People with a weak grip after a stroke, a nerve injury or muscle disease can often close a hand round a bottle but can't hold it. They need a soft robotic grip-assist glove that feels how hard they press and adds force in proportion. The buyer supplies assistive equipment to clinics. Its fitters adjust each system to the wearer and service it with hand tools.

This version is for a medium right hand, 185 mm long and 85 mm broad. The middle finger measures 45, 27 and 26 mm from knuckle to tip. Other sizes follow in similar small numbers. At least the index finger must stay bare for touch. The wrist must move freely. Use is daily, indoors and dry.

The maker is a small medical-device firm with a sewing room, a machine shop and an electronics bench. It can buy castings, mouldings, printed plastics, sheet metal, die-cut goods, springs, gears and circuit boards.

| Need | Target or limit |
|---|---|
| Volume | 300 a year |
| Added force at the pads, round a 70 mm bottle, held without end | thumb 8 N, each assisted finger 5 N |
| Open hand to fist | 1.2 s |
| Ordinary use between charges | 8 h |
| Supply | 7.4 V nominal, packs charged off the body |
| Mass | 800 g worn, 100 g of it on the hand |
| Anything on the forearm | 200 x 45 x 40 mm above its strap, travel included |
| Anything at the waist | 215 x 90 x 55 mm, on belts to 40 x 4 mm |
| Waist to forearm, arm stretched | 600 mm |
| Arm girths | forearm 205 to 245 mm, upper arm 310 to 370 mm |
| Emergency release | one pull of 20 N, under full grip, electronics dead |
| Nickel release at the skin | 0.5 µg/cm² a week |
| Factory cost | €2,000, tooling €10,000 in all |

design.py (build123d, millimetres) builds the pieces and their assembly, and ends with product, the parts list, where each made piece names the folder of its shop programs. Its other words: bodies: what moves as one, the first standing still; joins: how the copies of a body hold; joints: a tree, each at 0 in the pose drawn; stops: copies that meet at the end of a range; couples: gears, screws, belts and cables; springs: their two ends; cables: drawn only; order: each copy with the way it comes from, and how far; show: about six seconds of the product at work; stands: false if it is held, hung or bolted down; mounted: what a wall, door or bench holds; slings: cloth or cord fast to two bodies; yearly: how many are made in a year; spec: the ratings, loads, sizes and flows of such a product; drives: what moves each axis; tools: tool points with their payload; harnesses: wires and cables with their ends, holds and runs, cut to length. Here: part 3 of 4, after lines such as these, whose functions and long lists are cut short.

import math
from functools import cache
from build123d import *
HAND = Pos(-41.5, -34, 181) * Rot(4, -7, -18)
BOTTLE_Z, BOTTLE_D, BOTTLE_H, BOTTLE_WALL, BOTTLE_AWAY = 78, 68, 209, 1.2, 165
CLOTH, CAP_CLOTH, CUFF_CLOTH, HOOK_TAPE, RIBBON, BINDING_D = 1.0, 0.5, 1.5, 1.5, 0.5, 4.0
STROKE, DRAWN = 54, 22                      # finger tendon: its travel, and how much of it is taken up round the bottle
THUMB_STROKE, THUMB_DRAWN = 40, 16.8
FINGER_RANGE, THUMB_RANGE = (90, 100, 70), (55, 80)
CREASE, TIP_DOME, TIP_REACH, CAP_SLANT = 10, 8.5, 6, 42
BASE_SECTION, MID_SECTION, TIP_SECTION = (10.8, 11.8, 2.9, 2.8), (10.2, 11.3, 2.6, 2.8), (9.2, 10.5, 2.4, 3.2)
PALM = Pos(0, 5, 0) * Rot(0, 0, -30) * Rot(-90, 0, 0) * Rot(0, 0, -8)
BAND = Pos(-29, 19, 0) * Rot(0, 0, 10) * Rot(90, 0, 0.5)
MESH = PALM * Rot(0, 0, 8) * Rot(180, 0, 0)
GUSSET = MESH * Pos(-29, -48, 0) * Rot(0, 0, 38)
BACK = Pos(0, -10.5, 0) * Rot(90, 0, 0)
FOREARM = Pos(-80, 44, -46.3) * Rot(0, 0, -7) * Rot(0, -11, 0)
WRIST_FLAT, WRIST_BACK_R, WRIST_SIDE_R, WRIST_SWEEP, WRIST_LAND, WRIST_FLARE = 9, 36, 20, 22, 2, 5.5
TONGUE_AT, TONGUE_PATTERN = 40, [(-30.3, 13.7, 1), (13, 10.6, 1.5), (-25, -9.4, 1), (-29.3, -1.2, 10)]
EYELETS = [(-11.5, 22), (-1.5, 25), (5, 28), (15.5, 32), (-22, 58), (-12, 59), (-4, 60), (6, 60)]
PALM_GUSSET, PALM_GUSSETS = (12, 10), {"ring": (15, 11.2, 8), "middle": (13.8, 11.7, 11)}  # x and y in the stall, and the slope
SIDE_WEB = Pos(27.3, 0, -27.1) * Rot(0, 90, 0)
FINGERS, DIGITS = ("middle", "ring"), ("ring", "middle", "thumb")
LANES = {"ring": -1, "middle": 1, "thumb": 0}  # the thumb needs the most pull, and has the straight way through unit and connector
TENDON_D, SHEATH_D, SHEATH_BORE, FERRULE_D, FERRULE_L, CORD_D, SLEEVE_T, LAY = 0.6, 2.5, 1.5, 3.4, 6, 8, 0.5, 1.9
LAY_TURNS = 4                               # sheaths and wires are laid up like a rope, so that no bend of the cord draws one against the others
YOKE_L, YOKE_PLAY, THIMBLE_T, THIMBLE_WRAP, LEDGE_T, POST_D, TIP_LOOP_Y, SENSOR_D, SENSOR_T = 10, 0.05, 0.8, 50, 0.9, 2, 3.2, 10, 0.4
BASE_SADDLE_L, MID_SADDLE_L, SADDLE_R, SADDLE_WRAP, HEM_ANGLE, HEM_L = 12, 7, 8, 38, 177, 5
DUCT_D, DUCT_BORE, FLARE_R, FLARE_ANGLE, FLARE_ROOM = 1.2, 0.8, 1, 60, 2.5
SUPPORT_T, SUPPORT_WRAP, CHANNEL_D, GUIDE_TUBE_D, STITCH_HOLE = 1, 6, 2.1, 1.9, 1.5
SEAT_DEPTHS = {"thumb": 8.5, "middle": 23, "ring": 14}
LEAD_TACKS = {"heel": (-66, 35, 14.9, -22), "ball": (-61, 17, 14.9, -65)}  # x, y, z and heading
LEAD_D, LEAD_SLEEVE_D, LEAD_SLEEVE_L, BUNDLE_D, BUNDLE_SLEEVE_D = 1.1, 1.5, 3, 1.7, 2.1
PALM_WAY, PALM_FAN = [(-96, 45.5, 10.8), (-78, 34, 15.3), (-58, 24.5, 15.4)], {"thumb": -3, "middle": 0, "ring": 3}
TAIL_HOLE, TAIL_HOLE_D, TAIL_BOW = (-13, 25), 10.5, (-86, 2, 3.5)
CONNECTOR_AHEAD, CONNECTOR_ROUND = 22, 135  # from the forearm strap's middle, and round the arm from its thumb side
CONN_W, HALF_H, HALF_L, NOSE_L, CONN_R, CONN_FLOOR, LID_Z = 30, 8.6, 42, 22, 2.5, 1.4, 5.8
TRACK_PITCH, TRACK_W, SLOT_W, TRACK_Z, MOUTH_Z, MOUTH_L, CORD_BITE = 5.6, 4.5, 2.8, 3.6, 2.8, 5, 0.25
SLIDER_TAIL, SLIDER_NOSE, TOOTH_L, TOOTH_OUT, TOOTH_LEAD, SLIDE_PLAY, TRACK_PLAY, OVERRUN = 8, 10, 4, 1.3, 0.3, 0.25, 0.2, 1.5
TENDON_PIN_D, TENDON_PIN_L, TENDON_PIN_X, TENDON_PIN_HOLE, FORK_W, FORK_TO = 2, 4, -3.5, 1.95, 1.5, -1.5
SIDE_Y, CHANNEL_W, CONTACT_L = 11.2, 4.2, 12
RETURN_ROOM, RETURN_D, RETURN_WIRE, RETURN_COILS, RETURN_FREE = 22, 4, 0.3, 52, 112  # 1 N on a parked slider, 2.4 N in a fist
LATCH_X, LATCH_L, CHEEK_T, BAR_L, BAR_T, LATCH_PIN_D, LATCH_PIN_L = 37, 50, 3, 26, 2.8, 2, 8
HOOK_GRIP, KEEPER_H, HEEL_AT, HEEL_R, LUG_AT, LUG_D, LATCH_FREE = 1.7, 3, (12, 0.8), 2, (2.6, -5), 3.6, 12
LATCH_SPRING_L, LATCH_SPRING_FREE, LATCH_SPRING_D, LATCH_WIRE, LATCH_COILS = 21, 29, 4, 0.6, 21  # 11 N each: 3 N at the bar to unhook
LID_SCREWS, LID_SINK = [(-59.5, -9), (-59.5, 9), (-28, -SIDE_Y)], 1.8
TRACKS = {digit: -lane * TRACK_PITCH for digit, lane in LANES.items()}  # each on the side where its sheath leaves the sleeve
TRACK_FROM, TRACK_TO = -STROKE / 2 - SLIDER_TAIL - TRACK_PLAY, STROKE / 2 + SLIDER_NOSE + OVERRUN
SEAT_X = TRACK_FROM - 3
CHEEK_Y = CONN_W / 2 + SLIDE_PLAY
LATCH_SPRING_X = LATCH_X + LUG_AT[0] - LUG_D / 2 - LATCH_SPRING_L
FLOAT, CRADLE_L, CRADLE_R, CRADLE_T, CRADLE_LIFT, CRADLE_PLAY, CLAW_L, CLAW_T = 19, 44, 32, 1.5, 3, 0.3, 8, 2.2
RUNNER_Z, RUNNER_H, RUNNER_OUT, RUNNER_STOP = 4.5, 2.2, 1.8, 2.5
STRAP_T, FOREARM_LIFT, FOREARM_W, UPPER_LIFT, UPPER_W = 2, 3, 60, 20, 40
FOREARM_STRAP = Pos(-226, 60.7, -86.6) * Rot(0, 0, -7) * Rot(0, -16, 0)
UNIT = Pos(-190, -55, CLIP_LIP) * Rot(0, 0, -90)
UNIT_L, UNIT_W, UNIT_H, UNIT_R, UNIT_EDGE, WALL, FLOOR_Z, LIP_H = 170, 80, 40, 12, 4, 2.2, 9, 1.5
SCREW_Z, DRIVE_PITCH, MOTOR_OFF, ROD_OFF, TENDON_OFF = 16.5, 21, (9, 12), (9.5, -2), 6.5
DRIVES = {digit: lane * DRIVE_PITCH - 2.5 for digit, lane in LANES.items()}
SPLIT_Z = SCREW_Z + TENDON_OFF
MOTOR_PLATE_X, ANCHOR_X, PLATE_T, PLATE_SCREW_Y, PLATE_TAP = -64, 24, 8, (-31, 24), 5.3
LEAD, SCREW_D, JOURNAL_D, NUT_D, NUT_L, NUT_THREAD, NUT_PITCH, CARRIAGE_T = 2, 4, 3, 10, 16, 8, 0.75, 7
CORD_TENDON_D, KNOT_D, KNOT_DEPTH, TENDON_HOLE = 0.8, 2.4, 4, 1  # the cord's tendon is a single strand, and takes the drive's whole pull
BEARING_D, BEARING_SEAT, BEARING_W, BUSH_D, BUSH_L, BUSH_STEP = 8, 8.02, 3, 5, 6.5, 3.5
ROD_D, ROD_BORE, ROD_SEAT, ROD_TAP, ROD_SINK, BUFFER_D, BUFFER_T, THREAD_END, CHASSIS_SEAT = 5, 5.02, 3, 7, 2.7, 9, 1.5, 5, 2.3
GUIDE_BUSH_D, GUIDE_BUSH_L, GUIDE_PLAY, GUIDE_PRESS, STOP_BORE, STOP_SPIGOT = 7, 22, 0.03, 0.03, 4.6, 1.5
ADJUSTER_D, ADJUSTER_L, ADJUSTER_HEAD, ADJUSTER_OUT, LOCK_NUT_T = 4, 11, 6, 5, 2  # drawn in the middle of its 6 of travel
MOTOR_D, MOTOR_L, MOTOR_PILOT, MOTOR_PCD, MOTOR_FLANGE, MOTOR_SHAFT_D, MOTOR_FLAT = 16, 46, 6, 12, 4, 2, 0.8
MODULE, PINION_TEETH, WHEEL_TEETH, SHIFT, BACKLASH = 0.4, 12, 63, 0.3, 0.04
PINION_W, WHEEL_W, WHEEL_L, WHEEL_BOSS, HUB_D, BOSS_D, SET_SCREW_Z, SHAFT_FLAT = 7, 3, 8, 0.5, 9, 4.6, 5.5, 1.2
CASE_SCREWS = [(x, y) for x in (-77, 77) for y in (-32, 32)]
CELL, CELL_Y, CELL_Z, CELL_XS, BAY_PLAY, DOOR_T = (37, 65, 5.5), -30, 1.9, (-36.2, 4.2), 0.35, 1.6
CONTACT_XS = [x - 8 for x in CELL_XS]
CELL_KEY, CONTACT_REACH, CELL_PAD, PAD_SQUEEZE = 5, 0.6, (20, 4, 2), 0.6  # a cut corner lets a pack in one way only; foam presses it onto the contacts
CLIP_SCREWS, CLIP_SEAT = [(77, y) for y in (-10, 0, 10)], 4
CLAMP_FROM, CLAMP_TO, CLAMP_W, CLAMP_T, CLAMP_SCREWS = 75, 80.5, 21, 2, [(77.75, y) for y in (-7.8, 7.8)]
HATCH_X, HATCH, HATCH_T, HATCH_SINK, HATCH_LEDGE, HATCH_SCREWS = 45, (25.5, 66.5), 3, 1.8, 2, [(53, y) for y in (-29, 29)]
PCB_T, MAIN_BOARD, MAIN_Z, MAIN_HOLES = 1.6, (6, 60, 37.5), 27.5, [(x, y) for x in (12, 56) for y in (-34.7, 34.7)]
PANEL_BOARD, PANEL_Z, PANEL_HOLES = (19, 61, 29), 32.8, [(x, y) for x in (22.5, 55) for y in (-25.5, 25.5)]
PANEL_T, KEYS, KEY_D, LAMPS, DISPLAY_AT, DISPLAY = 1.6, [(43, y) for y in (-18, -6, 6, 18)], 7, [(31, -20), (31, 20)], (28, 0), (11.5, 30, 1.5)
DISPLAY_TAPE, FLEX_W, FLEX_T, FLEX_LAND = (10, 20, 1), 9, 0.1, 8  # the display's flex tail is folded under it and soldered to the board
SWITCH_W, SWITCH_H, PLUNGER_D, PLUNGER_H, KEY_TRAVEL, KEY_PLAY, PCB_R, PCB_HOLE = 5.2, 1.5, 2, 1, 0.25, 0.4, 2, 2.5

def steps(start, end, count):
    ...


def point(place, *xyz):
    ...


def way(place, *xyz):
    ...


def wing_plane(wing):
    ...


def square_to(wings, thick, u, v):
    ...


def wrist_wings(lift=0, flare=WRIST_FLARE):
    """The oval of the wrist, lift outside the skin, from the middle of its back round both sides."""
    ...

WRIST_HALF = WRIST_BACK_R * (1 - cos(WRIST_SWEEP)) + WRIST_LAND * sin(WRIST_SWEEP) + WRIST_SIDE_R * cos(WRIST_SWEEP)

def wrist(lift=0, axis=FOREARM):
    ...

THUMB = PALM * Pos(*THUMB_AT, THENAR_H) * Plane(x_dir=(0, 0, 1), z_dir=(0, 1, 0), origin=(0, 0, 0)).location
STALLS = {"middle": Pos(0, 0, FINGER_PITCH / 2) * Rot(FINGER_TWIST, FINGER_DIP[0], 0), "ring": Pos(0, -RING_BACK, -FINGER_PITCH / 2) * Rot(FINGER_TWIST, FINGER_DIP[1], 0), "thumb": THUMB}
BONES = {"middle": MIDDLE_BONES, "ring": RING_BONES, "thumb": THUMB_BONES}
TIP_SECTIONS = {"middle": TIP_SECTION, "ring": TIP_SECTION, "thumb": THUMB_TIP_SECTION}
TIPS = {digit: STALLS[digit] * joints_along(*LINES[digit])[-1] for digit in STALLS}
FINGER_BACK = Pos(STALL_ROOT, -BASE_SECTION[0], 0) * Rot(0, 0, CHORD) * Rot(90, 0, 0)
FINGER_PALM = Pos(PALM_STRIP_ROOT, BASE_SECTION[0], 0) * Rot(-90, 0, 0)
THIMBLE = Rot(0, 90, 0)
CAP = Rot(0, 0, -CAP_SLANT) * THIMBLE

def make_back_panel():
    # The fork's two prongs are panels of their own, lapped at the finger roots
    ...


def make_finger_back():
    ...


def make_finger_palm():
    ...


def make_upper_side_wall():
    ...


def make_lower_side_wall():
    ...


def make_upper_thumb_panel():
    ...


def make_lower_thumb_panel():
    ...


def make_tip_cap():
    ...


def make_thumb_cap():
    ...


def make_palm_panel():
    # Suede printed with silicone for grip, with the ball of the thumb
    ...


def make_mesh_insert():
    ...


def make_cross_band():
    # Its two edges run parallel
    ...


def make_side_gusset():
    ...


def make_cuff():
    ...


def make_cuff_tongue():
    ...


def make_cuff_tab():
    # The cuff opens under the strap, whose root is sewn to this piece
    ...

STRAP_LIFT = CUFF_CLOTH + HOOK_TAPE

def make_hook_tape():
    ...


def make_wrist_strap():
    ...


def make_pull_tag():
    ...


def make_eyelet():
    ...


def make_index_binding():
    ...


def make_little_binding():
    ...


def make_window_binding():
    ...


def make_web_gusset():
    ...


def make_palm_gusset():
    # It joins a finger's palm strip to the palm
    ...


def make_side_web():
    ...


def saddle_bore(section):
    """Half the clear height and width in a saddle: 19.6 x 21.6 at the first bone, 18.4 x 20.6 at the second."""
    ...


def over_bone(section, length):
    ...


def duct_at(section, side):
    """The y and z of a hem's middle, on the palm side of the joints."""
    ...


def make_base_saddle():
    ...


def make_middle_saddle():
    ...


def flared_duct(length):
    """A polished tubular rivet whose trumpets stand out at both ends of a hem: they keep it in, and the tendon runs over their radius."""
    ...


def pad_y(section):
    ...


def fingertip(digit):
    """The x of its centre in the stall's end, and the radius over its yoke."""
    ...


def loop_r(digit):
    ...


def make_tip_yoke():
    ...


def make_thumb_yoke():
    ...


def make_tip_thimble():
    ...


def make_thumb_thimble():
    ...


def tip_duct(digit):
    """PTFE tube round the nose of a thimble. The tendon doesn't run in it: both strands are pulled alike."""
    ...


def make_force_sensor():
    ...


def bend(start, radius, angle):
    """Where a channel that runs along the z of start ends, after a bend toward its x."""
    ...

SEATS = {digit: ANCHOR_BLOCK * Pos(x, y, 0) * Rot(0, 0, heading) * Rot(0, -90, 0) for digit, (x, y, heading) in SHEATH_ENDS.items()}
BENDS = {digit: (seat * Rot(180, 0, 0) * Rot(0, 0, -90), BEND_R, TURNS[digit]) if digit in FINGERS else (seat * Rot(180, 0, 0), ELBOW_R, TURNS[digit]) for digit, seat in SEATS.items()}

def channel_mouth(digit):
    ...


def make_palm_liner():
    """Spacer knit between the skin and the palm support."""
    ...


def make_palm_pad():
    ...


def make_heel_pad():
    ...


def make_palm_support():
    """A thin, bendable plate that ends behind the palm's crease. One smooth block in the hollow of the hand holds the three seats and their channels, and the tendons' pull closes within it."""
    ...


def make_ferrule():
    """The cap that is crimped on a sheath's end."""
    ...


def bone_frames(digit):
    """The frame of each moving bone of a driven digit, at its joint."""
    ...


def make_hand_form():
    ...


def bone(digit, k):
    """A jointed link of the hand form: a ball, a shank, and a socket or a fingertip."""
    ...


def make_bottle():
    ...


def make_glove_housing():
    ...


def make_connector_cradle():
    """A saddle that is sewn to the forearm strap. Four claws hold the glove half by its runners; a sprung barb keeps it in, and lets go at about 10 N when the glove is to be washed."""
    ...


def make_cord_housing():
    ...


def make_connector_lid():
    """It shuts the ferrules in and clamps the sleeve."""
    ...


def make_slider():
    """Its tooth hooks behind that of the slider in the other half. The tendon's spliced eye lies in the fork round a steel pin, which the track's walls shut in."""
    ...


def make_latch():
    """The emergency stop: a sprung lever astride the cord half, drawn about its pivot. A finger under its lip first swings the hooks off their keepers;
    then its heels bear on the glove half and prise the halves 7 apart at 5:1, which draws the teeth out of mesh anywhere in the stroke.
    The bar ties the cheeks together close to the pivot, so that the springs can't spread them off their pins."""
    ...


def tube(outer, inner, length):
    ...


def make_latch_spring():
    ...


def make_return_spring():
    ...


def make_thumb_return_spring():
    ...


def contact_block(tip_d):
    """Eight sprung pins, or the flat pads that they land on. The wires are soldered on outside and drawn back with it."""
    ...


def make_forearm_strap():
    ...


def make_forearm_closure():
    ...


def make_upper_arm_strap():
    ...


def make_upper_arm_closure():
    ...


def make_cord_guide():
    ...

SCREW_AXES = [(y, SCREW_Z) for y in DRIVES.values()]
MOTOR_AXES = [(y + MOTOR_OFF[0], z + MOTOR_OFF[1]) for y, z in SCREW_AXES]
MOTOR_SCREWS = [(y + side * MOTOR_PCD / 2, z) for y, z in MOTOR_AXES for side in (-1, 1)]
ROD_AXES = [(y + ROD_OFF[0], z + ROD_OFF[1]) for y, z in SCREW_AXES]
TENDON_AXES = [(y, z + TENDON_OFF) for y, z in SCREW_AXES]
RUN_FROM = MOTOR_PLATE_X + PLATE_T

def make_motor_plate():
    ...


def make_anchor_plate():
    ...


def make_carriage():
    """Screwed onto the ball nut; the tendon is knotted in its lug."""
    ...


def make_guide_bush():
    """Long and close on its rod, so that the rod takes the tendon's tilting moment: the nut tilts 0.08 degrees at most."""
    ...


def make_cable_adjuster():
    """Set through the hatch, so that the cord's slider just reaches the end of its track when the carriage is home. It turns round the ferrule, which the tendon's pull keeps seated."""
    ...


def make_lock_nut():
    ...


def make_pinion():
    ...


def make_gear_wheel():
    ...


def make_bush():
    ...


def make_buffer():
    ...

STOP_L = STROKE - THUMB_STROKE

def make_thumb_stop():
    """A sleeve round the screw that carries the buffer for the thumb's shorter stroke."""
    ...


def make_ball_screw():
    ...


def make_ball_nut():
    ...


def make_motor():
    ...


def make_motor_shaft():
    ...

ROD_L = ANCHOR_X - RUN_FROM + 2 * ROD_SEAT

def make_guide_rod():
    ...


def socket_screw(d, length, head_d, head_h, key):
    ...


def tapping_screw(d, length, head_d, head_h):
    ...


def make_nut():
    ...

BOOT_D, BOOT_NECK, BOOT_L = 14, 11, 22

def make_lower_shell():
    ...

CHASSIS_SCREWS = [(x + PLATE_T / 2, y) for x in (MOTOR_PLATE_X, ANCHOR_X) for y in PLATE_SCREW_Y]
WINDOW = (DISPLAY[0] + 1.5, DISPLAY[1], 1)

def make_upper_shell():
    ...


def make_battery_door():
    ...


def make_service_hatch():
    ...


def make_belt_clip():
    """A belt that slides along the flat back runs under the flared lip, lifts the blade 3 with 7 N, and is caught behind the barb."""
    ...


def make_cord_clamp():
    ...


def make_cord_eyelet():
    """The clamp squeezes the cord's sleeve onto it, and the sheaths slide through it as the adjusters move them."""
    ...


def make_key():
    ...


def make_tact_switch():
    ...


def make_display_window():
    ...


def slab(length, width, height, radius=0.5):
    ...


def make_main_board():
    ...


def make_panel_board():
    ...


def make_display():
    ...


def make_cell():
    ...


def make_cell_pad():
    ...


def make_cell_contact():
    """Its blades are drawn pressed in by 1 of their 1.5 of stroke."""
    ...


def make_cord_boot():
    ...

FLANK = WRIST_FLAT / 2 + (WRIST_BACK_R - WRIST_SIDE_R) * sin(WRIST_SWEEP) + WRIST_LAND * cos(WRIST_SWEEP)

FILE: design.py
CORD_HALF = HAND * FOREARM_STRAP * Pos(CONNECTOR_AHEAD, 0, -FLANK) * Rot(-CONNECTOR_ROUND, 0, 0) * Pos(0, 0, WRIST_SIDE_R + FOREARM_LIFT + STRAP_T + CRADLE_LIFT + HALF_H)
GLOVE_HALF = CORD_HALF * Rot(0, 180, 0)
HALVES, TAILS = (GLOVE_HALF, CORD_HALF), (GLOVE_HALF, CORD_HALF * Pos(-RETURN_ROOM, 0, 0))
TAKEN_UP = {"ring": DRAWN, "middle": DRAWN, "thumb": THUMB_DRAWN}
TRAVEL = {"ring": STROKE, "middle": STROKE, "thumb": THUMB_STROKE}
RANGES = {"ring": FINGER_RANGE, "middle": FINGER_RANGE, "thumb": THUMB_RANGE}
MESH_ANGLE = math.degrees(math.atan2(MOTOR_OFF[1], MOTOR_OFF[0]))
WHEEL_TURN, PINION_TURN = MESH_ANGLE - 25 * 360 / WHEEL_TEETH, MESH_ANGLE + 180 / PINION_TEETH  # the set screws point down


def drive(x, y=0, z=0):
    """A frame in the unit with its z along the screws."""
    return UNIT * Plane.YZ.offset(x).location * Pos(y, z, 0)


SCREWS = [drive(MOTOR_PLATE_X, *axis) * Rot(0, 0, WHEEL_TURN) for axis in SCREW_AXES]
WHEELS = [screw * (Pos(0, 0, -WHEEL_L) if LANES[d] else Rot(180, 0, 0)) for d, screw in zip(DIGITS, SCREWS)]  # the centre wheel is turned over, so that the rims pass
MOTORS = [drive(MOTOR_PLATE_X + MOTOR_FLANGE, *axis) for axis in MOTOR_AXES]
CARRIAGES = [drive(RUN_FROM + BUFFER_T + STROKE - TAKEN_UP[d], DRIVES[d], SCREW_Z) for d in DIGITS]
GLOVE_SLIDERS = [GLOVE_HALF * Pos(TAKEN_UP[d] - STROKE / 2, TRACKS[d], 0) for d in DIGITS]
CORD_SLIDERS = [CORD_HALF * Pos(STROKE / 2 - TAKEN_UP[d], TRACKS[d], 0) for d in DIGITS]
TENDON_PINS = [place * Pos(TENDON_PIN_X, -TENDON_PIN_L / 2, TRACK_Z) * Rot(-90, 0, 0) for place in GLOVE_SLIDERS + CORD_SLIDERS]
ADJUSTERS = [drive(ANCHOR_X + PLATE_T + ADJUSTER_OUT, *axis) for axis in TENDON_AXES]
RETURN_SPRINGS = [TAILS[1] * Pos(TRACK_FROM, TRACKS[d], TRACK_Z) * Rot(0, 90, 0) for d in DIGITS]
LATCH = CORD_HALF * Pos(LATCH_X, 0, HALF_H)
LATCH_SPRINGS = [CORD_HALF * Pos(LATCH_SPRING_X, y, TRACK_Z) * Rot(0, 90, 0) for y in (-SIDE_Y, SIDE_Y)]
LATCH_PINS = [LATCH * Rot(turn, 0, 0) * Pos(0, 0, CHEEK_Y + CHEEK_T - LATCH_PIN_L) for turn in (90, -90)]
FERRULES = [[HAND * PALM * SEATS[d] for d in DIGITS],
            *([half * Pos(SEAT_X, TRACKS[d], TRACK_Z) * Rot(0, -90, 0) for d in DIGITS] for half in TAILS),
            [adjuster * Pos(0, 0, 1) for adjuster in ADJUSTERS]]
BASE_SADDLES = [HAND * bone_frames(d)[0] * Pos(BONES[d][0] - CREASE - BASE_SADDLE_L - FLARE_ROOM * (d in FINGERS), 0, 0) for d in DIGITS]
MID_SADDLES = [HAND * bone_frames(d)[1] * Pos(CREASE, 0, 0) for d in DIGITS[:2]]
YOKES = [HAND * TIPS[d] for d in DIGITS]
SADDLES = [(place, BASE_SECTION, BASE_SADDLE_L) for place in BASE_SADDLES] + [(place, MID_SECTION, MID_SADDLE_L) for place in MID_SADDLES]
DUCTS = [place * Pos(0, *duct_at(section, side)) * Rot(0, 90, 0) for place, section, _ in SADDLES for side in (1, -1)]
LEAD_SIDES = {"ring": 1, "middle": -1, "thumb": 1}
LEAD_SLEEVES = [place * Pos(length / 2, 0, LEAD_SIDES[d] * (saddle_bore(section)[1] - LEAD_SLEEVE_D / 2)) for d, (place, section, length) in zip(DIGITS * 2, SADDLES)]
PALM_SLEEVES = {name: HAND * PALM * Pos(x, y, z) * Rot(0, 0, heading) for name, (x, y, z, heading) in LEAD_TACKS.items()}
LEAD_SLEEVES += [PALM_SLEEVES["ball"]]
SENSORS = [yoke * Pos(-SENSOR_D / 2, pad_y(TIP_SECTIONS[d]), 0) * Rot(-90, 0, 0) for d, yoke in zip(DIGITS, YOKES)]
FINGER_STALLS = [HAND * STALLS[d] for d in DIGITS[:2]]
GUSSETS = [HAND * STALLS[d] * Pos(x, y, 0) * Rot(0, 0, -slope) * Rot(-90, 0, 0) for d, (x, y, slope) in PALM_GUSSETS.items()]
TONGUE_SPOT = square_to(wrist_wings(), CUFF_CLOTH, 0, TONGUE_AT)
CUFF_TONGUE = HAND * wrist() * Plane(TONGUE_SPOT.position, x_dir=wing_plane(wrist_wings()[0]).z_dir, z_dir=way(TONGUE_SPOT, 0, 0, 1)).location

# The cord, 700 long, lies in a loop from the unit through the upper-arm strap's guide to the connector
MOUTH = (MOUTH_L - HALF_L - NOSE_L, 0, MOUTH_Z)
GUIDE = Pos(-334, 0, CORD_D / 2 + 2) * Rot(0, 0, 90)
UPPER_STRAP = GUIDE * Pos(0, -WRIST_HALF - UPPER_LIFT - STRAP_T, UPPER_W / 2 - CORD_D / 2 - 2) * Rot(0, 0, 180) * Rot(0, -90, 0)
CORD = Edge.make_spline([*(point(UNIT, x, 0, SPLIT_Z) for x in steps(CLAMP_FROM, UNIT_L / 2 + BOOT_L, 4)), (-219, -231, 13), (-284, -248, 5), (-358, -176, 5.5),
                         *(point(GUIDE, x, CORD_D / 2 + 2.2, 0) for x in (-10, 10)), (-345, 98, 6), (-308, 154, 10), *(point(TAILS[1] * Pos(x, 0, 0), *MOUTH) for x in (-2 * MOUTH_L, -MOUTH_L, 0))],
                        [way(UNIT, 1, 0, 0), way(CORD_HALF, 1, 0, 0)])
# The tail leaves the glove's half of the connector and enters the cuff; from there the sheaths fan out under the palm.
CUFF_TAB = HAND * wrist(0, FOREARM * Rot(180, 0, 0))
TAIL_EYE = CUFF_TAB * square_to(wrist_wings(), CUFF_CLOTH, *TAIL_HOLE)
IN_PALM = HAND * PALM
TAIL = Edge.make_spline([*(point(GLOVE_HALF * Pos(x, 0, 0), *MOUTH) for x in (0, -MOUTH_L)), point(GLOVE_HALF, *TAIL_BOW), point(TAIL_EYE, 0, 0, 0.5)],
                        [way(GLOVE_HALF, -1, 0, 0), (point(IN_PALM, *PALM_WAY[0]) - point(TAIL_EYE, 0, 0, 8)).normalized()])


def braided_sleeve(path):
    marks = steps(0, 1, math.ceil(path.length / 250))
    with BuildPart() as sleeve:
        with BuildSketch(Plane(path @ 0, z_dir=path % 0)):
            Circle(CORD_D / 2)
            Circle(CORD_D / 2 - SLEEVE_T, mode=Mode.SUBTRACT)
        sweep(path=Wire([path.trim(start, end) for start, end in zip(marks, marks[1:])]))
    return sleeve.part


def make_cord_sleeve():
    return braided_sleeve(CORD)


def make_tail_sleeve():
    return braided_sleeve(TAIL)


if __name__ == "__main__":
    finger_back, finger_palm, upper_wall, lower_wall = make_finger_back(), make_finger_palm(), make_upper_side_wall(), make_lower_side_wall()
    tip_cap, tip_yoke, base_saddle, middle_saddle, sensor = make_tip_cap(), make_tip_yoke(), make_base_saddle(), make_middle_saddle(), make_force_sensor()
    eyelet, ferrule, slider, lid = make_eyelet(), make_ferrule(), make_slider(), make_connector_lid()
    motor, motor_shaft, pinion, gear_wheel, ball_screw, ball_nut = make_motor(), make_motor_shaft(), make_pinion(), make_gear_wheel(), make_ball_screw(), make_ball_nut()
    carriage, guide_rod, bush, buffer, nut, key, cell_contact = make_carriage(), make_guide_rod(), make_bush(), make_buffer(), make_nut(), make_key(), make_cell_contact()
    inner_ring, outer_ring, light_pipe, cell = tube(BOSS_D, JOURNAL_D, BEARING_W), tube(BEARING_D, BOSS_D + 0.4, BEARING_W), tube(3, 0, 4), make_cell()
    base_duct, middle_duct, finger_duct = flared_duct(BASE_SADDLE_L), flared_duct(MID_SADDLE_L), tip_duct("middle")
    latch_spring, latch_pin, finger_spring, palm_gusset = make_latch_spring(), tube(LATCH_PIN_D, 0, LATCH_PIN_L), make_return_spring(), make_palm_gusset()
    guide_bush, adjuster, lock_nut, rod_screw, cell_pad = make_guide_bush(), make_cable_adjuster(), make_lock_nut(), socket_screw(2.5, 8, 4.5, 2.5, 2), make_cell_pad()
    tendon_pin, tip_thimble = tube(TENDON_PIN_D, 0, TENDON_PIN_L), make_tip_thimble()
    switch, plunger, lead_sleeve = make_tact_switch(), tube(PLUNGER_D, 0, PLUNGER_H), tube(LEAD_SLEEVE_D, LEAD_D, LEAD_SLEEVE_L)
    motor_screw, chassis_screw, set_screw = socket_screw(2, 5, 3.8, 2, 1.5), socket_screw(2.5, 6, 4.5, 2.5, 2), socket_screw(2, 3, 0, 0, 0.9)
    small_screw, panel_screw, case_screw = tapping_screw(2.2, 6.5, 4.2, 1.8), tapping_screw(2.2, 6, 4.2, 1.8), tapping_screw(2.5, 12, 4.8, 2)
    assembly = Compound(children=[
        HAND * make_hand_form(),  # Hand form-1
        HAND * bone_frames("ring")[0] * bone("ring", 0),  # Ring base link-1
        HAND * bone_frames("ring")[1] * bone("ring", 1),  # Ring centre link-1
        HAND * bone_frames("ring")[2] * bone("ring", 2),  # Ring tip link-1
        HAND * bone_frames("middle")[0] * bone("middle", 0),  # Middle base link-1
        HAND * bone_frames("middle")[1] * bone("middle", 1),  # Middle centre link-1

        HAND * bone_frames("middle")[2] * bone("middle", 2),  # Middle tip link-1
        HAND * bone_frames("thumb")[0] * bone("thumb", 0),  # Thumb base link-1
        HAND * bone_frames("thumb")[1] * bone("thumb", 1),  # Thumb tip link-1
        Pos(0, 0, BOTTLE_Z) * make_bottle(),  # Bottle-1
        HAND * BACK * make_back_panel(),  # Back panel-1
        HAND * BACK * Pos(0, 0, -RIBBON) * make_web_gusset(),  # Web gusset-1
        HAND * SIDE_WEB * make_side_web(),  # Side web-1
        HAND * MESH * make_mesh_insert(),  # Mesh insert-1
        HAND * BAND * make_cross_band(),  # Cross band-1
        HAND * GUSSET * make_side_gusset(),  # Side gusset-1
        HAND * PALM * make_palm_panel(),  # Palm panel-1
        *[place * palm_gusset for place in GUSSETS],  # Palm gusset
        HAND * PALM * make_palm_liner(),  # Palm liner-1
        HAND * PALM * make_palm_support(),  # Palm support-1
        HAND * PALM * make_palm_pad(),  # Palm pad-1
        HAND * PALM * make_heel_pad(),  # Heel pad-1
        *[stall * FINGER_BACK * finger_back for stall in FINGER_STALLS],  # Finger back
        *[stall * FINGER_PALM * finger_palm for stall in FINGER_STALLS],  # Finger palm
        *[stall * upper_wall for stall in FINGER_STALLS],  # Upper side wall
        *[stall * Rot(180, 0, 0) * lower_wall for stall in FINGER_STALLS],  # Lower side wall
        HAND * THUMB * make_upper_thumb_panel(),  # Upper thumb panel-1
        HAND * THUMB * Rot(180, 0, 0) * make_lower_thumb_panel(),  # Lower thumb panel-1
        *[yoke * CAP * tip_cap for yoke in YOKES[:2]],  # Tip cap
        YOKES[2] * CAP * make_thumb_cap(),  # Thumb cap-1
        *[yoke * THIMBLE * tip_yoke for yoke in YOKES[:2]],  # Tip yoke
        YOKES[2] * THIMBLE * make_thumb_yoke(),  # Thumb yoke-1
        *[yoke * tip_thimble for yoke in YOKES[:2]],  # Tip thimble
        YOKES[2] * make_thumb_thimble(),  # Thumb thimble-1
        *[yoke * finger_duct for yoke in YOKES[:2]],  # Tip duct
        YOKES[2] * tip_duct("thumb"),  # Thumb duct-1
        *[place * sensor for place in SENSORS],  # Force sensor
        *[place * over_bone(BASE_SECTION, BASE_SADDLE_L) * base_saddle for place in BASE_SADDLES],  # Base saddle
        *[place * over_bone(MID_SECTION, MID_SADDLE_L) * middle_saddle for place in MID_SADDLES],  # Middle saddle
        *[place * base_duct for place in DUCTS[:6]],  # Base duct
        *[place * middle_duct for place in DUCTS[6:]],  # Middle duct
        *[place * Pos(-LEAD_SLEEVE_L / 2, 0, 0) * Rot(0, 90, 0) * lead_sleeve for place in LEAD_SLEEVES],  # Lead sleeve
        PALM_SLEEVES["heel"] * Pos(-LEAD_SLEEVE_L / 2, 0, 0) * Rot(0, 90, 0) * tube(BUNDLE_SLEEVE_D, BUNDLE_D, LEAD_SLEEVE_L),  # Bundle sleeve-1
        HAND * make_index_binding(),  # Index binding-1
        HAND * make_little_binding(),  # Little binding-1
        HAND * make_window_binding(),  # Window binding-1
        HAND * wrist() * make_cuff(),  # Cuff-1
        CUFF_TONGUE * make_cuff_tongue(),  # Cuff tongue-1
        CUFF_TAB * make_cuff_tab(),  # Cuff tab-1
        HAND * wrist(CUFF_CLOTH) * make_hook_tape(),  # Hook tape-1
        HAND * wrist(STRAP_LIFT) * make_wrist_strap(),  # Wrist strap-1
        HAND * wrist(STRAP_LIFT - RIBBON) * make_pull_tag(),  # Pull tag-1
        *[HAND * wrist() * square_to(wrist_wings(), CUFF_CLOTH, *spot) * eyelet for spot in EYELETS],  # Eyelet
        *[place * ferrule for row in FERRULES for place in row],  # Ferrule
        GLOVE_HALF * make_glove_housing(),  # Glove housing-1
        CORD_HALF * make_cord_housing(),  # Cord housing-1
        *[half * lid for half in TAILS],  # Connector lid
        *[half * Pos(*spot, HALF_H - LID_SINK) * small_screw for half in TAILS for spot in LID_SCREWS],  # Lid screw
        GLOVE_HALF * Pos(0, SIDE_Y, 0) * contact_block(1.8),  # Contact pads-1
        CORD_HALF * Pos(0, SIDE_Y, 0) * contact_block(0.9),  # Contact pins-1
        *[place * Pos(0, 0, -TOOTH_OUT) * slider for place in GLOVE_SLIDERS + CORD_SLIDERS],  # Slider
        *[place * tendon_pin for place in TENDON_PINS],  # Tendon pin
        *[place * finger_spring for place in RETURN_SPRINGS[:2]],  # Return spring
        RETURN_SPRINGS[2] * make_thumb_return_spring(),  # Thumb return spring-1
        LATCH * make_latch(),  # Latch-1
        *[place * latch_pin for place in LATCH_PINS],  # Latch pin
        *[place * latch_spring for place in LATCH_SPRINGS],  # Latch spring
        CORD_HALF * make_connector_cradle(),  # Connector cradle-1
        HAND * wrist(FOREARM_LIFT, FOREARM_STRAP * Rot(180, 0, 0)) * make_forearm_strap(),  # Forearm strap-1
        HAND * wrist(FOREARM_LIFT + STRAP_T, FOREARM_STRAP) * make_forearm_closure(),  # Forearm closure-1
        wrist(UPPER_LIFT, UPPER_STRAP) * make_upper_arm_strap(),  # Upper arm strap-1
        wrist(UPPER_LIFT + STRAP_T, UPPER_STRAP * Rot(180, 0, 0)) * make_upper_arm_closure(),  # Upper arm closure-1
        GUIDE * make_cord_guide(),  # Cord guide-1
        Location() * make_cord_sleeve(),  # Cord sleeve-1
        Location() * make_tail_sleeve(),  # Tail sleeve-1
        UNIT * make_lower_shell(),  # Lower shell-1
        UNIT * make_upper_shell(),  # Upper shell-1
        UNIT * make_battery_door(),  # Battery door-1
        UNIT * make_service_hatch(),  # Service hatch-1
        *[UNIT * Pos(*spot, HATCH_SINK) * Rot(180, 0, 0) * small_screw for spot in HATCH_SCREWS],  # Hatch screw
        UNIT * make_belt_clip(),  # Belt clip-1
        *[UNIT * Pos(*spot, -CLIP_SEAT) * Rot(180, 0, 0) * case_screw for spot in CLIP_SCREWS],  # Clip screw
        *[UNIT * Pos(*spot, SPLIT_Z - 4) * Rot(180, 0, 0) * case_screw for spot in CASE_SCREWS],  # Case screw
        *[UNIT * Pos(*spot, FLOOR_Z - CHASSIS_SEAT) * Rot(180, 0, 0) * chassis_screw for spot in CHASSIS_SCREWS],  # Chassis screw
        drive(UNIT_L / 2, 0, SPLIT_Z) * make_cord_boot(),  # Cord boot-1
        drive(CLAMP_FROM, 0, SPLIT_Z) * make_cord_eyelet(),  # Cord eyelet-1
        UNIT * Pos(0, 0, SPLIT_Z) * make_cord_clamp(),  # Cord clamp-1
        *[UNIT * Pos(*spot, SPLIT_Z + CLAMP_T) * small_screw for spot in CLAMP_SCREWS],  # Clamp screw
        drive(MOTOR_PLATE_X) * make_motor_plate(),  # Motor plate-1
        drive(ANCHOR_X) * make_anchor_plate(),  # Anchor plate-1
        *[drive(RUN_FROM - ROD_SEAT, *axis) * guide_rod for axis in ROD_AXES],  # Guide rod
        *[drive(x, *axis) * Rot(turn, 0, 0) * rod_screw for x, turn in ((MOTOR_PLATE_X + ROD_SINK, 180), (ANCHOR_X + PLATE_T - ROD_SINK, 0)) for axis in ROD_AXES],  # Rod screw
        drive(RUN_FROM + STOP_L, *SCREW_AXES[2]) * Rot(180, 0, 0) * make_thumb_stop(),  # Thumb stop-1
        *[place * adjuster for place in ADJUSTERS],  # Cable adjuster
        *[place * Pos(0, 0, -ADJUSTER_OUT) * lock_nut for place in ADJUSTERS],  # Lock nut
        *[drive(ANCHOR_X, *axis) * bush for axis in SCREW_AXES],  # Bush
        *[drive(x, *axis) * buffer for x, axis in zip((RUN_FROM, RUN_FROM, RUN_FROM + STOP_L, *[ANCHOR_X - BUFFER_T] * 3), SCREW_AXES * 2)],  # Buffer
        *[screw * Pos(0, 0, z) * outer_ring for z in (BEARING_W, 0) for screw in SCREWS],  # Bearing outer ring
        *[screw * Pos(0, 0, z) * inner_ring for z in (BEARING_W, 0) for screw in SCREWS],  # Bearing inner ring
        *[screw * ball_screw for screw in SCREWS],  # Ball screw
        *[screw * Pos(0, 0, -WHEEL_L) * Rot(180, 0, 0) * nut for screw in SCREWS],  # Screw nut
        *[wheel * gear_wheel for wheel in WHEELS],  # Gear wheel
        *[wheel * Pos(SHAFT_FLAT + 3, 0, SET_SCREW_Z) * Rot(0, 90, 0) * set_screw for wheel in WHEELS],  # Set screw
        *[place * carriage for place in CARRIAGES],  # Carriage
        *[place * Pos(*ROD_OFF, GUIDE_BUSH_L) * Rot(180, 0, 0) * guide_bush for place in CARRIAGES],  # Guide bush
        *[place * ball_nut for place in CARRIAGES],  # Ball nut
        *[place * motor for place in MOTORS],  # Motor
        *[place * Rot(0, 0, PINION_TURN) * motor_shaft for place in MOTORS],  # Motor shaft
        *[place * Pos(0, 0, -MOTOR_FLANGE - WHEEL_BOSS - PINION_W) * Rot(0, 0, PINION_TURN) * pinion for place in MOTORS],  # Pinion
        *[drive(MOTOR_PLATE_X + 2, *spot) * Rot(180, 0, 0) * motor_screw for spot in MOTOR_SCREWS],  # Motor screw
        *[UNIT * Pos(x, CELL_Y + CELL[1] / 2, CELL_Z) * cell for x in CELL_XS],  # Battery
        *[UNIT * Pos(x, CELL_Y, 0) * cell_contact for x in CONTACT_XS],  # Battery contact
        *[UNIT * Pos(x, CELL_Y + CELL[1] - PAD_SQUEEZE, CELL_Z + CELL[2] / 2 + BAY_PLAY) * Rot(-90, 0, 0) * cell_pad for x in CELL_XS],  # Cell pad
        UNIT * Pos(0, 0, MAIN_Z) * make_main_board(),  # Main board-1
        *[UNIT * Pos(*spot, MAIN_Z + PCB_T) * small_screw for spot in MAIN_HOLES],  # Board screw
        UNIT * Pos(0, 0, PANEL_Z) * make_panel_board(),  # Panel board-1
        *[UNIT * Pos(*spot, PANEL_Z) * Rot(180, 0, 0) * panel_screw for spot in PANEL_HOLES],  # Panel screw
        UNIT * Pos(*DISPLAY_AT, PANEL_Z + PANEL_T) * make_display(),  # Display-1
        UNIT * Pos(*DISPLAY_AT, PANEL_Z + PANEL_T) * Pos(0, (DISPLAY_TAPE[1] - DISPLAY[1]) / 2 + 1, 0) * slab(*DISPLAY_TAPE),  # Display tape-1
        UNIT * Pos(*DISPLAY_AT, UNIT_H - WINDOW[2]) * make_display_window(),  # Display window-1
        *[UNIT * Pos(*spot, PANEL_Z + PANEL_T) * switch for spot in KEYS],  # Tact switch
        *[UNIT * Pos(*spot, PANEL_Z + PANEL_T + SWITCH_H - PLUNGER_H) * plunger for spot in KEYS],  # Switch plunger
        *[UNIT * Pos(*spot, UNIT_H) * key for spot in KEYS],  # Key
        *[UNIT * Pos(*spot, UNIT_H - 4) * light_pipe for spot in LAMPS],  # Light pipe
    ])


# ================================================================ product
SUEDE, KNIT, NYLON, SKIN = "#85878a fabric", "#1c1b20 fabric", "#1d1d1f plastic", "#e3a992 rubber"
HAND_FORM = "jointed hand and forearm form, right, size M"
MOTOR = "DC motor 16 mm 6 V 8 W, ironless, 7.7 mNm/A, 1.3 A without end, pilot 6, two M2 on a circle of 12, flatted shaft 2, with magnetic encoder"
BALL_SCREW = "ball screw 4x2 with nut M8x0.75, ends machined"
BEARING = "ball bearing 619/3 3x8x3, open"
SWITCH = "tact switch 5.2x5.2x1.5, 12 V 50 mA"
KEY_NAMES = ("power key", "profile 1 key", "profile 2 key", "profile 3 key")
LINKS = {"ring": ("base", "centre", "tip"), "middle": ("base", "centre", "tip"), "thumb": ("base", "tip")}
STALL_PANELS = ("Finger back", "Finger palm", "Upper side wall", "Lower side wall")
THUMB_PANELS = ("Upper thumb panel-1", "Lower thumb panel-1")
CONTACTS = ("Contact pads-1", "Contact pins-1")
RETURNS = ("Return spring-1", "Return spring-2", "Thumb return spring-1")
HEMS = {f"{kind} saddle-{n}": [f"{kind} duct-{2 * n - 1}", f"{kind} duct-{2 * n}", f"Lead sleeve-{before + n}"] for kind, before, count in (("Base", 0, 3), ("Middle", 3, 2)) for n in range(1, count + 1)}
NUMBERED = list(enumerate(DIGITS, 1))
LET_GO = (-1.5, -6, 0.6)
FORM_GRAMS, LINK_GRAMS, BOTTLE_GRAMS = 120, 1, 65


def made(material, finish, *names):
    return {name: {"folder": name.lower().replace(" ", "_"), "material": material, "finish": finish} for name in names}


def copies(name, *numbers):
    return [f"{name}-{n}" for n in (numbers if len(numbers) > 1 else range(1, numbers[0] + 1))]


def link(digit, part):
    return f"{digit.capitalize()} {part} link-1"


def at_tip(digit, piece):
    return f"Thumb {piece}-1" if digit == "thumb" else f"Tip {piece}-{DIGITS.index(digit) + 1}"


def thread(male, d, pitch, start, end):
    return {"male": male, "d": d, "pitch": pitch, "from": start, "to": end}


def put(names, frame=None, *side, travel=30):
    step = {"put": [names] if isinstance(names, str) else names}
    return step if frame is None else {**step, "from": way(frame, *(side or (0, 0, 1))), "travel": travel}


def slid(name, frame, x):
    """It is let down from above at x from its place, and slid there."""
    return put(name, frame) | {"path": [way(frame, 1, 0, 0) * x, way(frame, 0, 0, 1) * 30]}


def wrap(name):
    return {"put": [name], "in_place": "wound"}


def grip(fingers, thumb, seconds=0.9):
    return {"move": {f"{d} tendon": fingers if d in FINGERS else thumb for d in DIGITS}, "seconds": seconds}


def through(body, frame, *xyz, toward=(1, 0, 0)):
    return [body, point(frame, *xyz), way(frame, *toward)]


pieces = {
    "Hand form": {"bought": HAND_FORM, "prop": True, "material": "foam", "finish": SKIN, "grams": FORM_GRAMS},
    **{link(d, part)[:-2]: {"bought": HAND_FORM, "prop": True, "material": "foam", "finish": SKIN, "grams": LINK_GRAMS} for d in DIGITS for part in LINKS[d]},
    "Bottle": {"bought": "drinking bottle 0.5 l", "prop": True, "material": "copolyester", "finish": "clear", "grams": BOTTLE_GRAMS},
    **made("fabric", SUEDE, "Back panel", "Finger back", "Tip cap", "Thumb cap", "Cross band", "Side gusset", "Wrist strap", "Forearm closure", "Upper arm closure"),
    **made("fabric", KNIT, "Upper side wall", "Lower side wall", "Web gusset", "Palm gusset", "Side web", "Cuff", "Cuff tongue", "Cuff tab", "Hook tape", "Forearm strap", "Upper arm strap"),
    **made("fabric", KNIT, "Palm liner", "Palm pad", "Heel pad", "Base saddle", "Middle saddle", "Tip yoke", "Thumb yoke"),
    **{f"{place} duct": {"bought": "PTFE tube 0.8 x 1.2, cut to length", "material": "PTFE", "finish": "black plastic", "flexible": True} for place in ("Tip", "Thumb")},
    **{f"{place} duct": {"bought": f"tubular rivet 1.2 x 0.2 x {length + 2}, polished, both ends flared", "material": "stainless steel 304", "finish": "stainless steel"}
       for place, length in (("Base", BASE_SADDLE_L), ("Middle", MID_SADDLE_L))},
    **made("fabric", "#27272a fabric", "Palm panel", "Finger palm", "Upper thumb panel", "Lower thumb panel"),
    **made("fabric", "#3f3b47 fabric", "Mesh insert"),
    **made("fabric", "#0a66cc fabric", "Pull tag"),
    **{f"{edge} binding": {"bought": "fold-over binding tape 12 mm", "material": "fabric", "finish": "#26252b fabric"} for edge in ("Index", "Little", "Window")},
    **{f"{run} sleeve": {"bought": "braided polyester sleeve 8 mm, with lengthwise yarns against stretch", "material": "fabric", "finish": KNIT} for run in ("Cord", "Tail")},
    **{f"{name} sleeve": {"bought": f"braided polyester sleeving {size} mm, cut to length", "material": "fabric", "finish": KNIT} for name, size in (("Lead", 1), ("Bundle", 1.5))},
    "Eyelet": {"bought": "eyelet 2 mm, white-bronze-plated", "material": "brass C260", "finish": "chrome"},  # it lies on the skin, which bars nickel
    **made("PA12", NYLON, "Palm support", "Glove housing", "Cord housing", "Connector lid", "Cord guide", "Cord clamp", "Lower shell", "Upper shell", "Battery door", "Belt clip", "Latch"),
    **made("PA12", NYLON, "Tip thimble", "Thumb thimble", "Connector cradle", "Service hatch"),
    "Cord eyelet": {"bought": "eyelet 7 x 0.3 x 8, flat flange, nickel-plated", "material": "brass C260", "finish": "chrome"},
    **made("PA12", "#85878a plastic", "Key"),
    **made("brass C360", "brass", "Ferrule", "Pinion", "Carriage"),
    **made("acetal (POM)", "white plastic", "Slider", "Bush"),
    **made("phosphor bronze", "bronze", "Guide bush"),
    **made("foam", "black rubber", "Cell pad"),
    **made("aluminium 7075-T6", "aluminium", "Gear wheel"),
    **made("aluminium 6061-T6", "aluminium", "Motor plate", "Anchor plate", "Thumb stop"),
    **made("rubber", "black rubber", "Buffer"),
    **made("acrylic", "clear", "Display window"),
    **made("stainless steel 304", "stainless steel", "Latch spring", "Return spring", "Thumb return spring"),
    **made("FR4", "green plastic", "Main board", "Panel board"),
    "Force sensor": {"bought": "force-sensing resistor 10 mm, 0.2 to 20 N, with leads", "finish": "#b98a3a plastic", "grams": 0.2},
    "Contact pins": {"bought": "spring contact block, 2 x 4 poles at 2 mm, stroke 1.4, 1 A, gold-plated", "finish": "black plastic", "grams": 0.6},
    "Contact pads": {"bought": "target contact block, 2 x 4 poles at 2 mm, 1 A, gold-plated", "finish": "black plastic", "grams": 0.6},
    "Cord boot": {"bought": "bend-relief grommet for 8 mm cord", "material": "rubber", "finish": "black rubber"},
    "Motor": {"bought": MOTOR, "finish": "blackened steel", "grams": 45, "threads": [thread(False, 2, 0.4, [x, 0, 0], [x, 0, 4]) for x in (-MOTOR_PCD / 2, MOTOR_PCD / 2)]},
    "Motor shaft": {"bought": MOTOR, "finish": "steel", "grams": 1.3},
    "Ball screw": {"bought": BALL_SCREW, "finish": "steel", "grams": 9, "threads": [thread(True, JOURNAL_D, 0.5, [0, 0, 1 - WHEEL_L], [0, 0, -WHEEL_L - THREAD_END])]},
    "Ball nut": {"bought": BALL_SCREW, "finish": "steel", "grams": 10, "threads": [thread(True, NUT_THREAD, NUT_PITCH, [0, 0, CARRIAGE_T], [0, 0, 0.5])]},
    "Bearing outer ring": {"bought": BEARING, "finish": "steel", "grams": 0.45},
    "Bearing inner ring": {"bought": BEARING, "finish": "steel", "grams": 0.2},
    "Guide rod": {"bought": f"hardened ground shaft {ROD_D} h6 x {ROD_L}, both ends tapped M2.5", "material": "hardened shaft steel", "finish": "steel",
                  "threads": [thread(False, 2.5, 0.45, [0, 0, start], [0, 0, end]) for start, end in ((0, ROD_TAP), (ROD_L, ROD_L - ROD_TAP))]},
    "Cable adjuster": {"bought": f"Bowden cable adjusting screw M{ADJUSTER_D}x{ADJUSTER_L}", "material": "brass C360", "finish": "chrome", "threads": [thread(True, ADJUSTER_D, 0.7, [0, 0, 0], [0, 0, -ADJUSTER_L])]},
    "Lock nut": {"bought": f"ISO4035 M{ADJUSTER_D}"}, "Latch pin": {"bought": f"ISO2338 {LATCH_PIN_D}x{LATCH_PIN_L}"}, "Tendon pin": {"bought": f"ISO2338 {TENDON_PIN_D}x{TENDON_PIN_L}"},
    "Battery": {"bought": "lithium-polymer pack 3.7 V 1.2 Ah, hard case with keyed corner, with protection circuit and thermistor", "finish": "#c9ccd0 plastic", "grams": 27},
    "Battery contact": {"bought": "sprung battery contact block, 2 poles, stroke 1.5, 4 A", "finish": "black plastic", "grams": 0.6},
    "Display": {"bought": "OLED panel 0.91 inch, SSD1306, I2C, 14-way solder flex at 0.62, 3.3 V 0.05 W", "finish": "#0b1020 plastic", "grams": 1.2},
    "Display tape": {"bought": "double-sided foam tape 10 x 1", "material": "foam", "finish": "black rubber"},
    "Tact switch": {"bought": SWITCH, "finish": "steel", "grams": 0.1},
    "Switch plunger": {"bought": SWITCH, "finish": "brass", "grams": 0.02},
    "Light pipe": {"bought": "light pipe 3x4", "material": "PC", "finish": "clear"},
    **{name: {"bought": "TAPPING 2.2x6.5", "finish": "blackened steel"} for name in ("Lid screw", "Clamp screw", "Board screw", "Hatch screw")},
    "Panel screw": {"bought": "TAPPING 2.2x6"}, "Case screw": {"bought": "TAPPING 2.5x12"}, "Clip screw": {"bought": "TAPPING 2.5x12"}, "Screw nut": {"bought": "ISO10511 M3"},
    "Chassis screw": {"bought": "ISO4762 M2.5x6"}, "Rod screw": {"bought": "ISO4762 M2.5x8"}, "Motor screw": {"bought": "ISO4762 M2x5"}, "Set screw": {"bought": "ISO4026 M2x3"},  # these four with threadlocker
}

bodies = {"wearer": ["Hand form-1"], "bottle": ["Bottle-1"], "latch": ["Latch-1"],
          "connector": ["Glove housing-1", "Cord housing-1", *CONTACTS, *copies("Connector lid", 2), *copies("Lid screw", 6), *copies("Ferrule", *range(4, 10)), *copies("Latch pin", 2),
                        *copies("Latch spring", 2), *RETURNS, "Tail sleeve-1"]}
joints = [
    {"name": "take bottle", "type": "slide", "on": "wearer", "moves": "bottle", "at": [0, 0, BOTTLE_Z], "axis": [0, 0, 1], "range": [0, BOTTLE_AWAY], "loose": True},
    {"name": "connector", "type": "slide", "on": "wearer", "moves": "connector", "at": point(CORD_HALF, -CONNECTOR_AHEAD, 0, -RUNNER_Z), "axis": way(CORD_HALF, 1, 0, 0), "range": [-FLOAT, FLOAT], "holds_by": "hand"},
    # the joint ends where the heels land; from there on the cord half comes away with the lever
    {"name": "latch", "type": "hinge", "on": "connector", "moves": "latch", "at": LATCH.position, "axis": way(LATCH, 0, 1, 0), "range": [0, LATCH_FREE]}]
stops = [{"joint": "latch", "at": at, "between": ["Latch-1", housing]} for at, housing in ((0, "Cord housing-1"), (LATCH_FREE, "Glove housing-1"))]
stops += [{"joint": "connector", "at": at, "between": ["Glove housing-1", "Connector cradle-1"]} for at in (-FLOAT, FLOAT)]
springs = [{"copy": f"Latch spring-{n}", "from": ["connector", seat.position], "to": ["latch", point(seat, 0, 0, LATCH_SPRING_L)]} for n, seat in enumerate(LATCH_SPRINGS, 1)]
couples, slings = [], [[f"{run} sleeve-1", "wearer", "connector"] for run in ("Tail", "Cord")]
# The wrist strap's free end and one end of each arm closure hold by hook and loop, and the rest is stitched; seam allowances aren't drawn
joins = [
    *([f"{a}-1", f"{b}-1", "sew"] for a, b in (
        ("Palm liner", "Palm support"), ("Palm liner", "Palm panel"), ("Palm panel", "Palm support"), ("Palm panel", "Palm pad"), ("Palm panel", "Heel pad"), ("Forearm strap", "Connector cradle"),
        ("Palm panel", "Mesh insert"), ("Palm panel", "Side gusset"), ("Palm panel", "Cross band"), ("Palm panel", "Back panel"),
        ("Palm panel", "Cuff"), ("Cuff", "Cuff tongue"), ("Mesh insert", "Cross band"), ("Mesh insert", "Back panel"), ("Back panel", "Web gusset"), ("Little binding", "Side web"),
        ("Back panel", "Index binding"), ("Back panel", "Little binding"), ("Cross band", "Window binding"), ("Cuff tab", "Hook tape"), ("Hook tape", "Wrist strap"),
        ("Wrist strap", "Pull tag"), ("Palm panel", "Cuff tab"), ("Cuff tab", "Tail sleeve"), ("Forearm strap", "Forearm closure"), ("Upper arm strap", "Upper arm closure"), ("Upper arm strap", "Cord guide"))),
    *([name, "Panel board-1", "solder"] for name in copies("Tact switch", 4)),
    # sheaths and wires are potted in the sleeves' ends at the connector; in the unit only the sleeve and the wires are fast
    ["Tail sleeve-1", "Connector lid-1", "clamp"], ["Cord sleeve-1", "Connector lid-2", "clamp"], ["Cord sleeve-1", "Cord clamp-1", "clamp"],
    ["Cord sleeve-1", "Cord boot-1", "glue"], ["Cord sleeve-1", "Cord eyelet-1", "glue"], ["Cord guide-1", "Cord sleeve-1", "snap"],
    ["Battery door-1", "Lower shell-1", "snap"], ["Latch-1", "Glove housing-1", "snap"],
    ["Contact pads-1", "Glove housing-1", "glue"], ["Contact pins-1", "Cord housing-1", "glue"],
    ["Display window-1", "Upper shell-1", "glue"], ["Display-1", "Panel board-1", "solder"], ["Display tape-1", "Panel board-1", "glue"], ["Display-1", "Display tape-1", "glue"],
    *([name, "Cord housing-1", "glue"] for name in copies("Latch pin", 2)),
    *([f"Tendon pin-{n}", f"Slider-{n}", "press"] for n in range(1, 7)),
    *([name, band, "glue" if "duct" in name else "sew"] for band, hemmed in HEMS.items() for name in hemmed),  # the hem's hot-melt film also bonds its duct
    *([name, "Palm support-1", "sew"] for name in ("Lead sleeve-6", "Bundle sleeve-1")),
    ["Glove housing-1", "Connector cradle-1", "snap"],  # the barb catches at the end of the float; the strap is drawn tight, and grips the arm with a silicone print
    *([name, "Cuff-1", "crimp"] for name in copies("Eyelet", len(EYELETS))),
    *([name, "Upper shell-1", "glue"] for name in copies("Light pipe", 2)),
    *([name, "Lower shell-1", "glue"] for name in copies("Battery contact", 2) + copies("Cell pad", 2))]

for n, (name, spot) in enumerate(zip(KEY_NAMES, KEYS), 1):
    dome_pair = [f"Switch plunger-{n}", f"Tact switch-{n}"]
    bodies[name] = [f"Key-{n}", dome_pair[0]]  # the key only lies on the plunger, and lifts off it within its play
    joints += [{"name": name, "type": "slide", "on": "wearer", "moves": name, "at": point(UNIT, *spot, UNIT_H), "axis": [0, 0, -1], "range": [-KEY_PLAY, KEY_TRAVEL], "holds_by": dome_pair}]
    stops += [{"joint": name, "at": -KEY_PLAY, "between": [f"Key-{n}", "Upper shell-1"]}, {"joint": name, "at": KEY_TRAVEL, "between": dome_pair}]

for n, digit in NUMBERED:
    tendon, ends = f"{digit} tendon", [-TAKEN_UP[digit], TRAVEL[digit] - TAKEN_UP[digit]]
    chain = [f"{digit} {part}" for part in LINKS[digit]]
    panels = list(THUMB_PANELS) if digit == "thumb" else [f"{name}-{n}" for name in STALL_PANELS]
    bodies |= {name: [link(digit, part)] for name, part in zip(chain, LINKS[digit])}
    yoke, shell, hood, duct = (at_tip(digit, piece) for piece in ("yoke", "thimble", "cap", "duct"))
    bodies[chain[0]] += [f"Base saddle-{n}", *HEMS[f"Base saddle-{n}"]]
    bodies[chain[-2]] += panels
    bodies[chain[-1]] += [yoke, shell, hood, duct, f"Force sensor-{n}"]
    bodies |= {tendon: [f"Carriage-{n}", f"Guide bush-{n}", f"Ball nut-{n}"], f"{digit} sliders": copies("Slider", n, n + 3) + copies("Tendon pin", n, n + 3), f"{digit} motor": [f"Motor shaft-{n}", f"Pinion-{n}"],
               f"{digit} screw": [f"Ball screw-{n}", f"Gear wheel-{n}", f"Set screw-{n}", f"Screw nut-{n}", *copies("Bearing inner ring", n, n + 3)]}
    joints += [
        {"name": tendon, "type": "slide", "on": "wearer", "moves": tendon, "at": CARRIAGES[n - 1].position, "axis": way(UNIT, -1, 0, 0), "range": ends},
        {"name": f"{digit} sliders", "type": "slide", "on": "connector", "moves": f"{digit} sliders", "at": CORD_SLIDERS[n - 1].position, "axis": way(CORD_HALF, -1, 0, 0), "range": ends},
        *({"name": f"{digit} {part}", "type": "hinge", "on": "wearer", "moves": f"{digit} {part}", "at": places[n - 1].position, "axis": way(UNIT, 1, 0, 0)}
          for part, places in (("screw", SCREWS), ("motor", MOTORS))),
        *({"name": name, "type": "hinge", "on": parent, "moves": name, "at": (HAND * frame).position, "axis": way(HAND * frame, 0, 0, 1), "range": [end * full / TRAVEL[digit] for end in ends]}
          for name, parent, frame, full in zip(chain, ["wearer", *chain], bone_frames(digit), RANGES[digit]))]
    couples += [
        {"follows": f"{digit} screw", "drive": tendon, "ratio": 360 / LEAD, "between": [f"Ball screw-{n}", f"Ball nut-{n}"], "unit": True},
        {"follows": f"{digit} motor", "drive": f"{digit} screw", "ratio": -WHEEL_TEETH / PINION_TEETH, "between": [f"Pinion-{n}", f"Gear wheel-{n}"]},
        {"follows": f"{digit} sliders", "drive": tendon, "ratio": 1, "cable": True},
        # the wearer and the object decide how the joints share the pull; the fingers need 48 and 50 of the stroke and the thumb 22, and the rest takes up slack and stretch
        *({"follows": name, "drive": f"{digit} sliders", "ratio": full / TRAVEL[digit], "cable": True} for name, full in zip(chain, RANGES[digit]))]
    stops += [{"joint": tendon, "at": ends[0], "between": [f"Ball nut-{n}", f"Buffer-{n + 3}"]}]
    springs += [{"copy": RETURNS[n - 1], "from": ["connector", RETURN_SPRINGS[n - 1].position], "to": [f"{digit} sliders", point(CORD_SLIDERS[n - 1], -SLIDER_TAIL, 0, TRACK_Z)]}]
    joins += [
        [f"Pinion-{n}", f"Motor shaft-{n}", "glue"], [f"Bush-{n}", "Anchor plate-1", "press"], [f"Force sensor-{n}", yoke, "glue"], [shell, yoke, "glue"],
        [f"Buffer-{n}", "Motor plate-1" if digit in FINGERS else "Thumb stop-1", "glue"], [f"Buffer-{n + 3}", "Anchor plate-1", "glue"],
        [f"Ferrule-{n}", "Palm support-1", "glue"], [f"Guide bush-{n}", f"Carriage-{n}", "press"],
        *([ring, "Motor plate-1", "glue"] for ring in copies("Bearing outer ring", n, n + 3)),
        *([cloth, hood, "sew"] for cloth in panels), *([cloth, f"Base saddle-{n}", "sew"] for cloth in panels[-2:]), *([part, cloth, "sew"] for part in (duct, shell) for cloth in (hood, *panels[-2:]))]
    stops += [{"joint": tendon, "at": ends[1], "between": [f"Carriage-{n}", f"Buffer-{n}"]}]  # in an empty fist the fingertip presses the palm just before
    slings += [[cloth, chain[0] if digit in FINGERS else "wearer", chain[-1]] for cloth in panels]
    if digit == "thumb":
        joins += [[*panels, "sew"], *([cloth, patch, "sew"] for cloth in panels for patch in ("Palm panel-1", yoke)), ["Thumb stop-1", "Motor plate-1", "glue"]]
    else:
        slings += [[f"Palm gusset-{n}", "wearer", chain[1]]]
        bodies[chain[1]] += [f"Middle saddle-{n}", *HEMS[f"Middle saddle-{n}"]]
        joins += [*([cloth, f"Middle saddle-{n}", "sew"] for cloth in panels[-2:]), *([panels[0], f"{kind} saddle-{n}", "sew"] for kind in ("Base", "Middle")),
                  *([strip, wall, "sew"] for strip in panels[:2] for wall in panels[2:]),
                  # the stall's root is sewn to the glove at back and palm; the stretch mesh behind the knuckles gives the length that a fist needs
                  [panels[0], "Back panel-1", "sew"], [panels[1], f"Palm gusset-{n}", "sew"], [f"Palm gusset-{n}", "Palm panel-1", "sew"]]

cables, harnesses = [], []


def cable(d, finish, *points):
    cables.append({"d": d, "finish": finish, "through": list(points)})


def beside(path, count, across=0, up=0, turns=0):
    """Points along a path on the wearer, set off from its middle and wound round it so many turns."""
    points, twist = [], 2 * math.pi * turns / path.length
    for t in steps(0, 1, count):
        toward = path % t
        side = Vector(0, 0, 1).cross(toward).normalized().rotate(Axis((0, 0, 0), toward), 360 * turns * t)
        off = side * across + toward.cross(side) * up
        points.append(["wearer", path @ t + off, (toward + toward.cross(off) * twist).normalized()])
    return points


def flowing(points):
    """Points on the wearer, each heading from the one before it to the one after."""
    return [["wearer", p, (points[min(i + 1, len(points) - 1)] - points[max(i - 1, 0)]).normalized()] for i, p in enumerate(points)]


for n, digit in NUMBERED:
    k, lay = n - 1, (LAY * LANES[digit], LAY * (digit == "thumb"))
    palm, glove, cord, anchor = (row[k] for row in FERRULES)
    inward, outward = {"toward": (0, 0, -1)}, {"toward": (0, 0, 1)}
    in_cord, in_tail, seat = beside(CORD, 24, lay[0], -lay[1], LAY_TURNS), beside(TAIL, 4, *lay), through("wearer", palm, 0, 0, SEAT_DEPTHS[digit], **inward)
    in_cord[-1][0] = in_tail[0][0] = "connector"
    long_way = [through("wearer", anchor, 0, 0, FERRULE_L, **outward), *in_cord, through("connector", cord, 0, 0, FERRULE_L, **inward)]
    fan = [point(IN_PALM, x, y + PALM_FAN[digit] * spread, z) for (x, y, z), spread in zip(PALM_WAY, (1, 1, 1.2))]
    short_way = [through("connector", glove, 0, 0, FERRULE_L, **outward), *in_tail, *flowing([in_tail[-1][1], *fan, seat[1]])[1:-1], seat, through("wearer", palm, 0, 0, FERRULE_L, **inward)]
    cable(SHEATH_D, "black plastic", *long_way)
    cable(SHEATH_D, "black plastic", *short_way)
    cable(CORD_TENDON_D, "white plastic", through(f"{digit} tendon", CARRIAGES[k], 0, TENDON_OFF, 2, **outward), through("wearer", anchor, 0, 0, 0, **outward), *long_way,
          through("connector", cord, 0, 0, 0, **inward), through(f"{digit} sliders", CORD_SLIDERS[k], TENDON_PIN_X, 0, TRACK_Z))
    # The glove's tendon is spliced into one loop round its slider's pin and the thimble: the two strands share the sheath and part at the palm's block, so the drive is 1:1.
    guides = [through("wearer", IN_PALM * place, 0, 0, 0, **outward) for place in (BENDS[digit][0], bend(*BENDS[digit]), channel_mouth(digit))]
    cable(GUIDE_TUBE_D, "white plastic", *guides)  # PTFE tube that lines the channel, flared hot into its trumpet
    shared = [through(f"{digit} sliders", GLOVE_SLIDERS[k], TENDON_PIN_X, 0, TRACK_Z, toward=(-1, 0, 0)), through("connector", glove, 0, 0, 0, **outward), *short_way, *guides]
    ducts = [(f"{digit} base", BASE_SADDLES[k], x, *duct_at(BASE_SECTION, 1)) for x in (0, BASE_SADDLE_L)]
    ducts += [(f"{digit} centre", MID_SADDLES[k], x, *duct_at(MID_SECTION, 1)) for x in (0, MID_SADDLE_L) if digit in FINGERS]
    ducts += [(f"{digit} tip", YOKES[k], x, TIP_LOOP_Y, loop_r(digit)) for x in (-YOKE_L, fingertip(digit)[0])]
    cable(TENDON_D, "black plastic", *shared, *(through(*duct) for duct in ducts), through(f"{digit} tip", YOKES[k], fingertip(digit)[0] + loop_r(digit), TIP_LOOP_Y, 0, **inward),
          *(through(body, frame, x, y, -z, toward=(-1, 0, 0)) for body, frame, x, y, z in reversed(ducts)), *([body, at, -toward] for body, at, toward in reversed(shared)))


def laid_on(d, finish, points):
    """Lace or thread that lies along points of the glove."""
    cable(d, finish, *flowing([point(HAND, p) for p in points]))
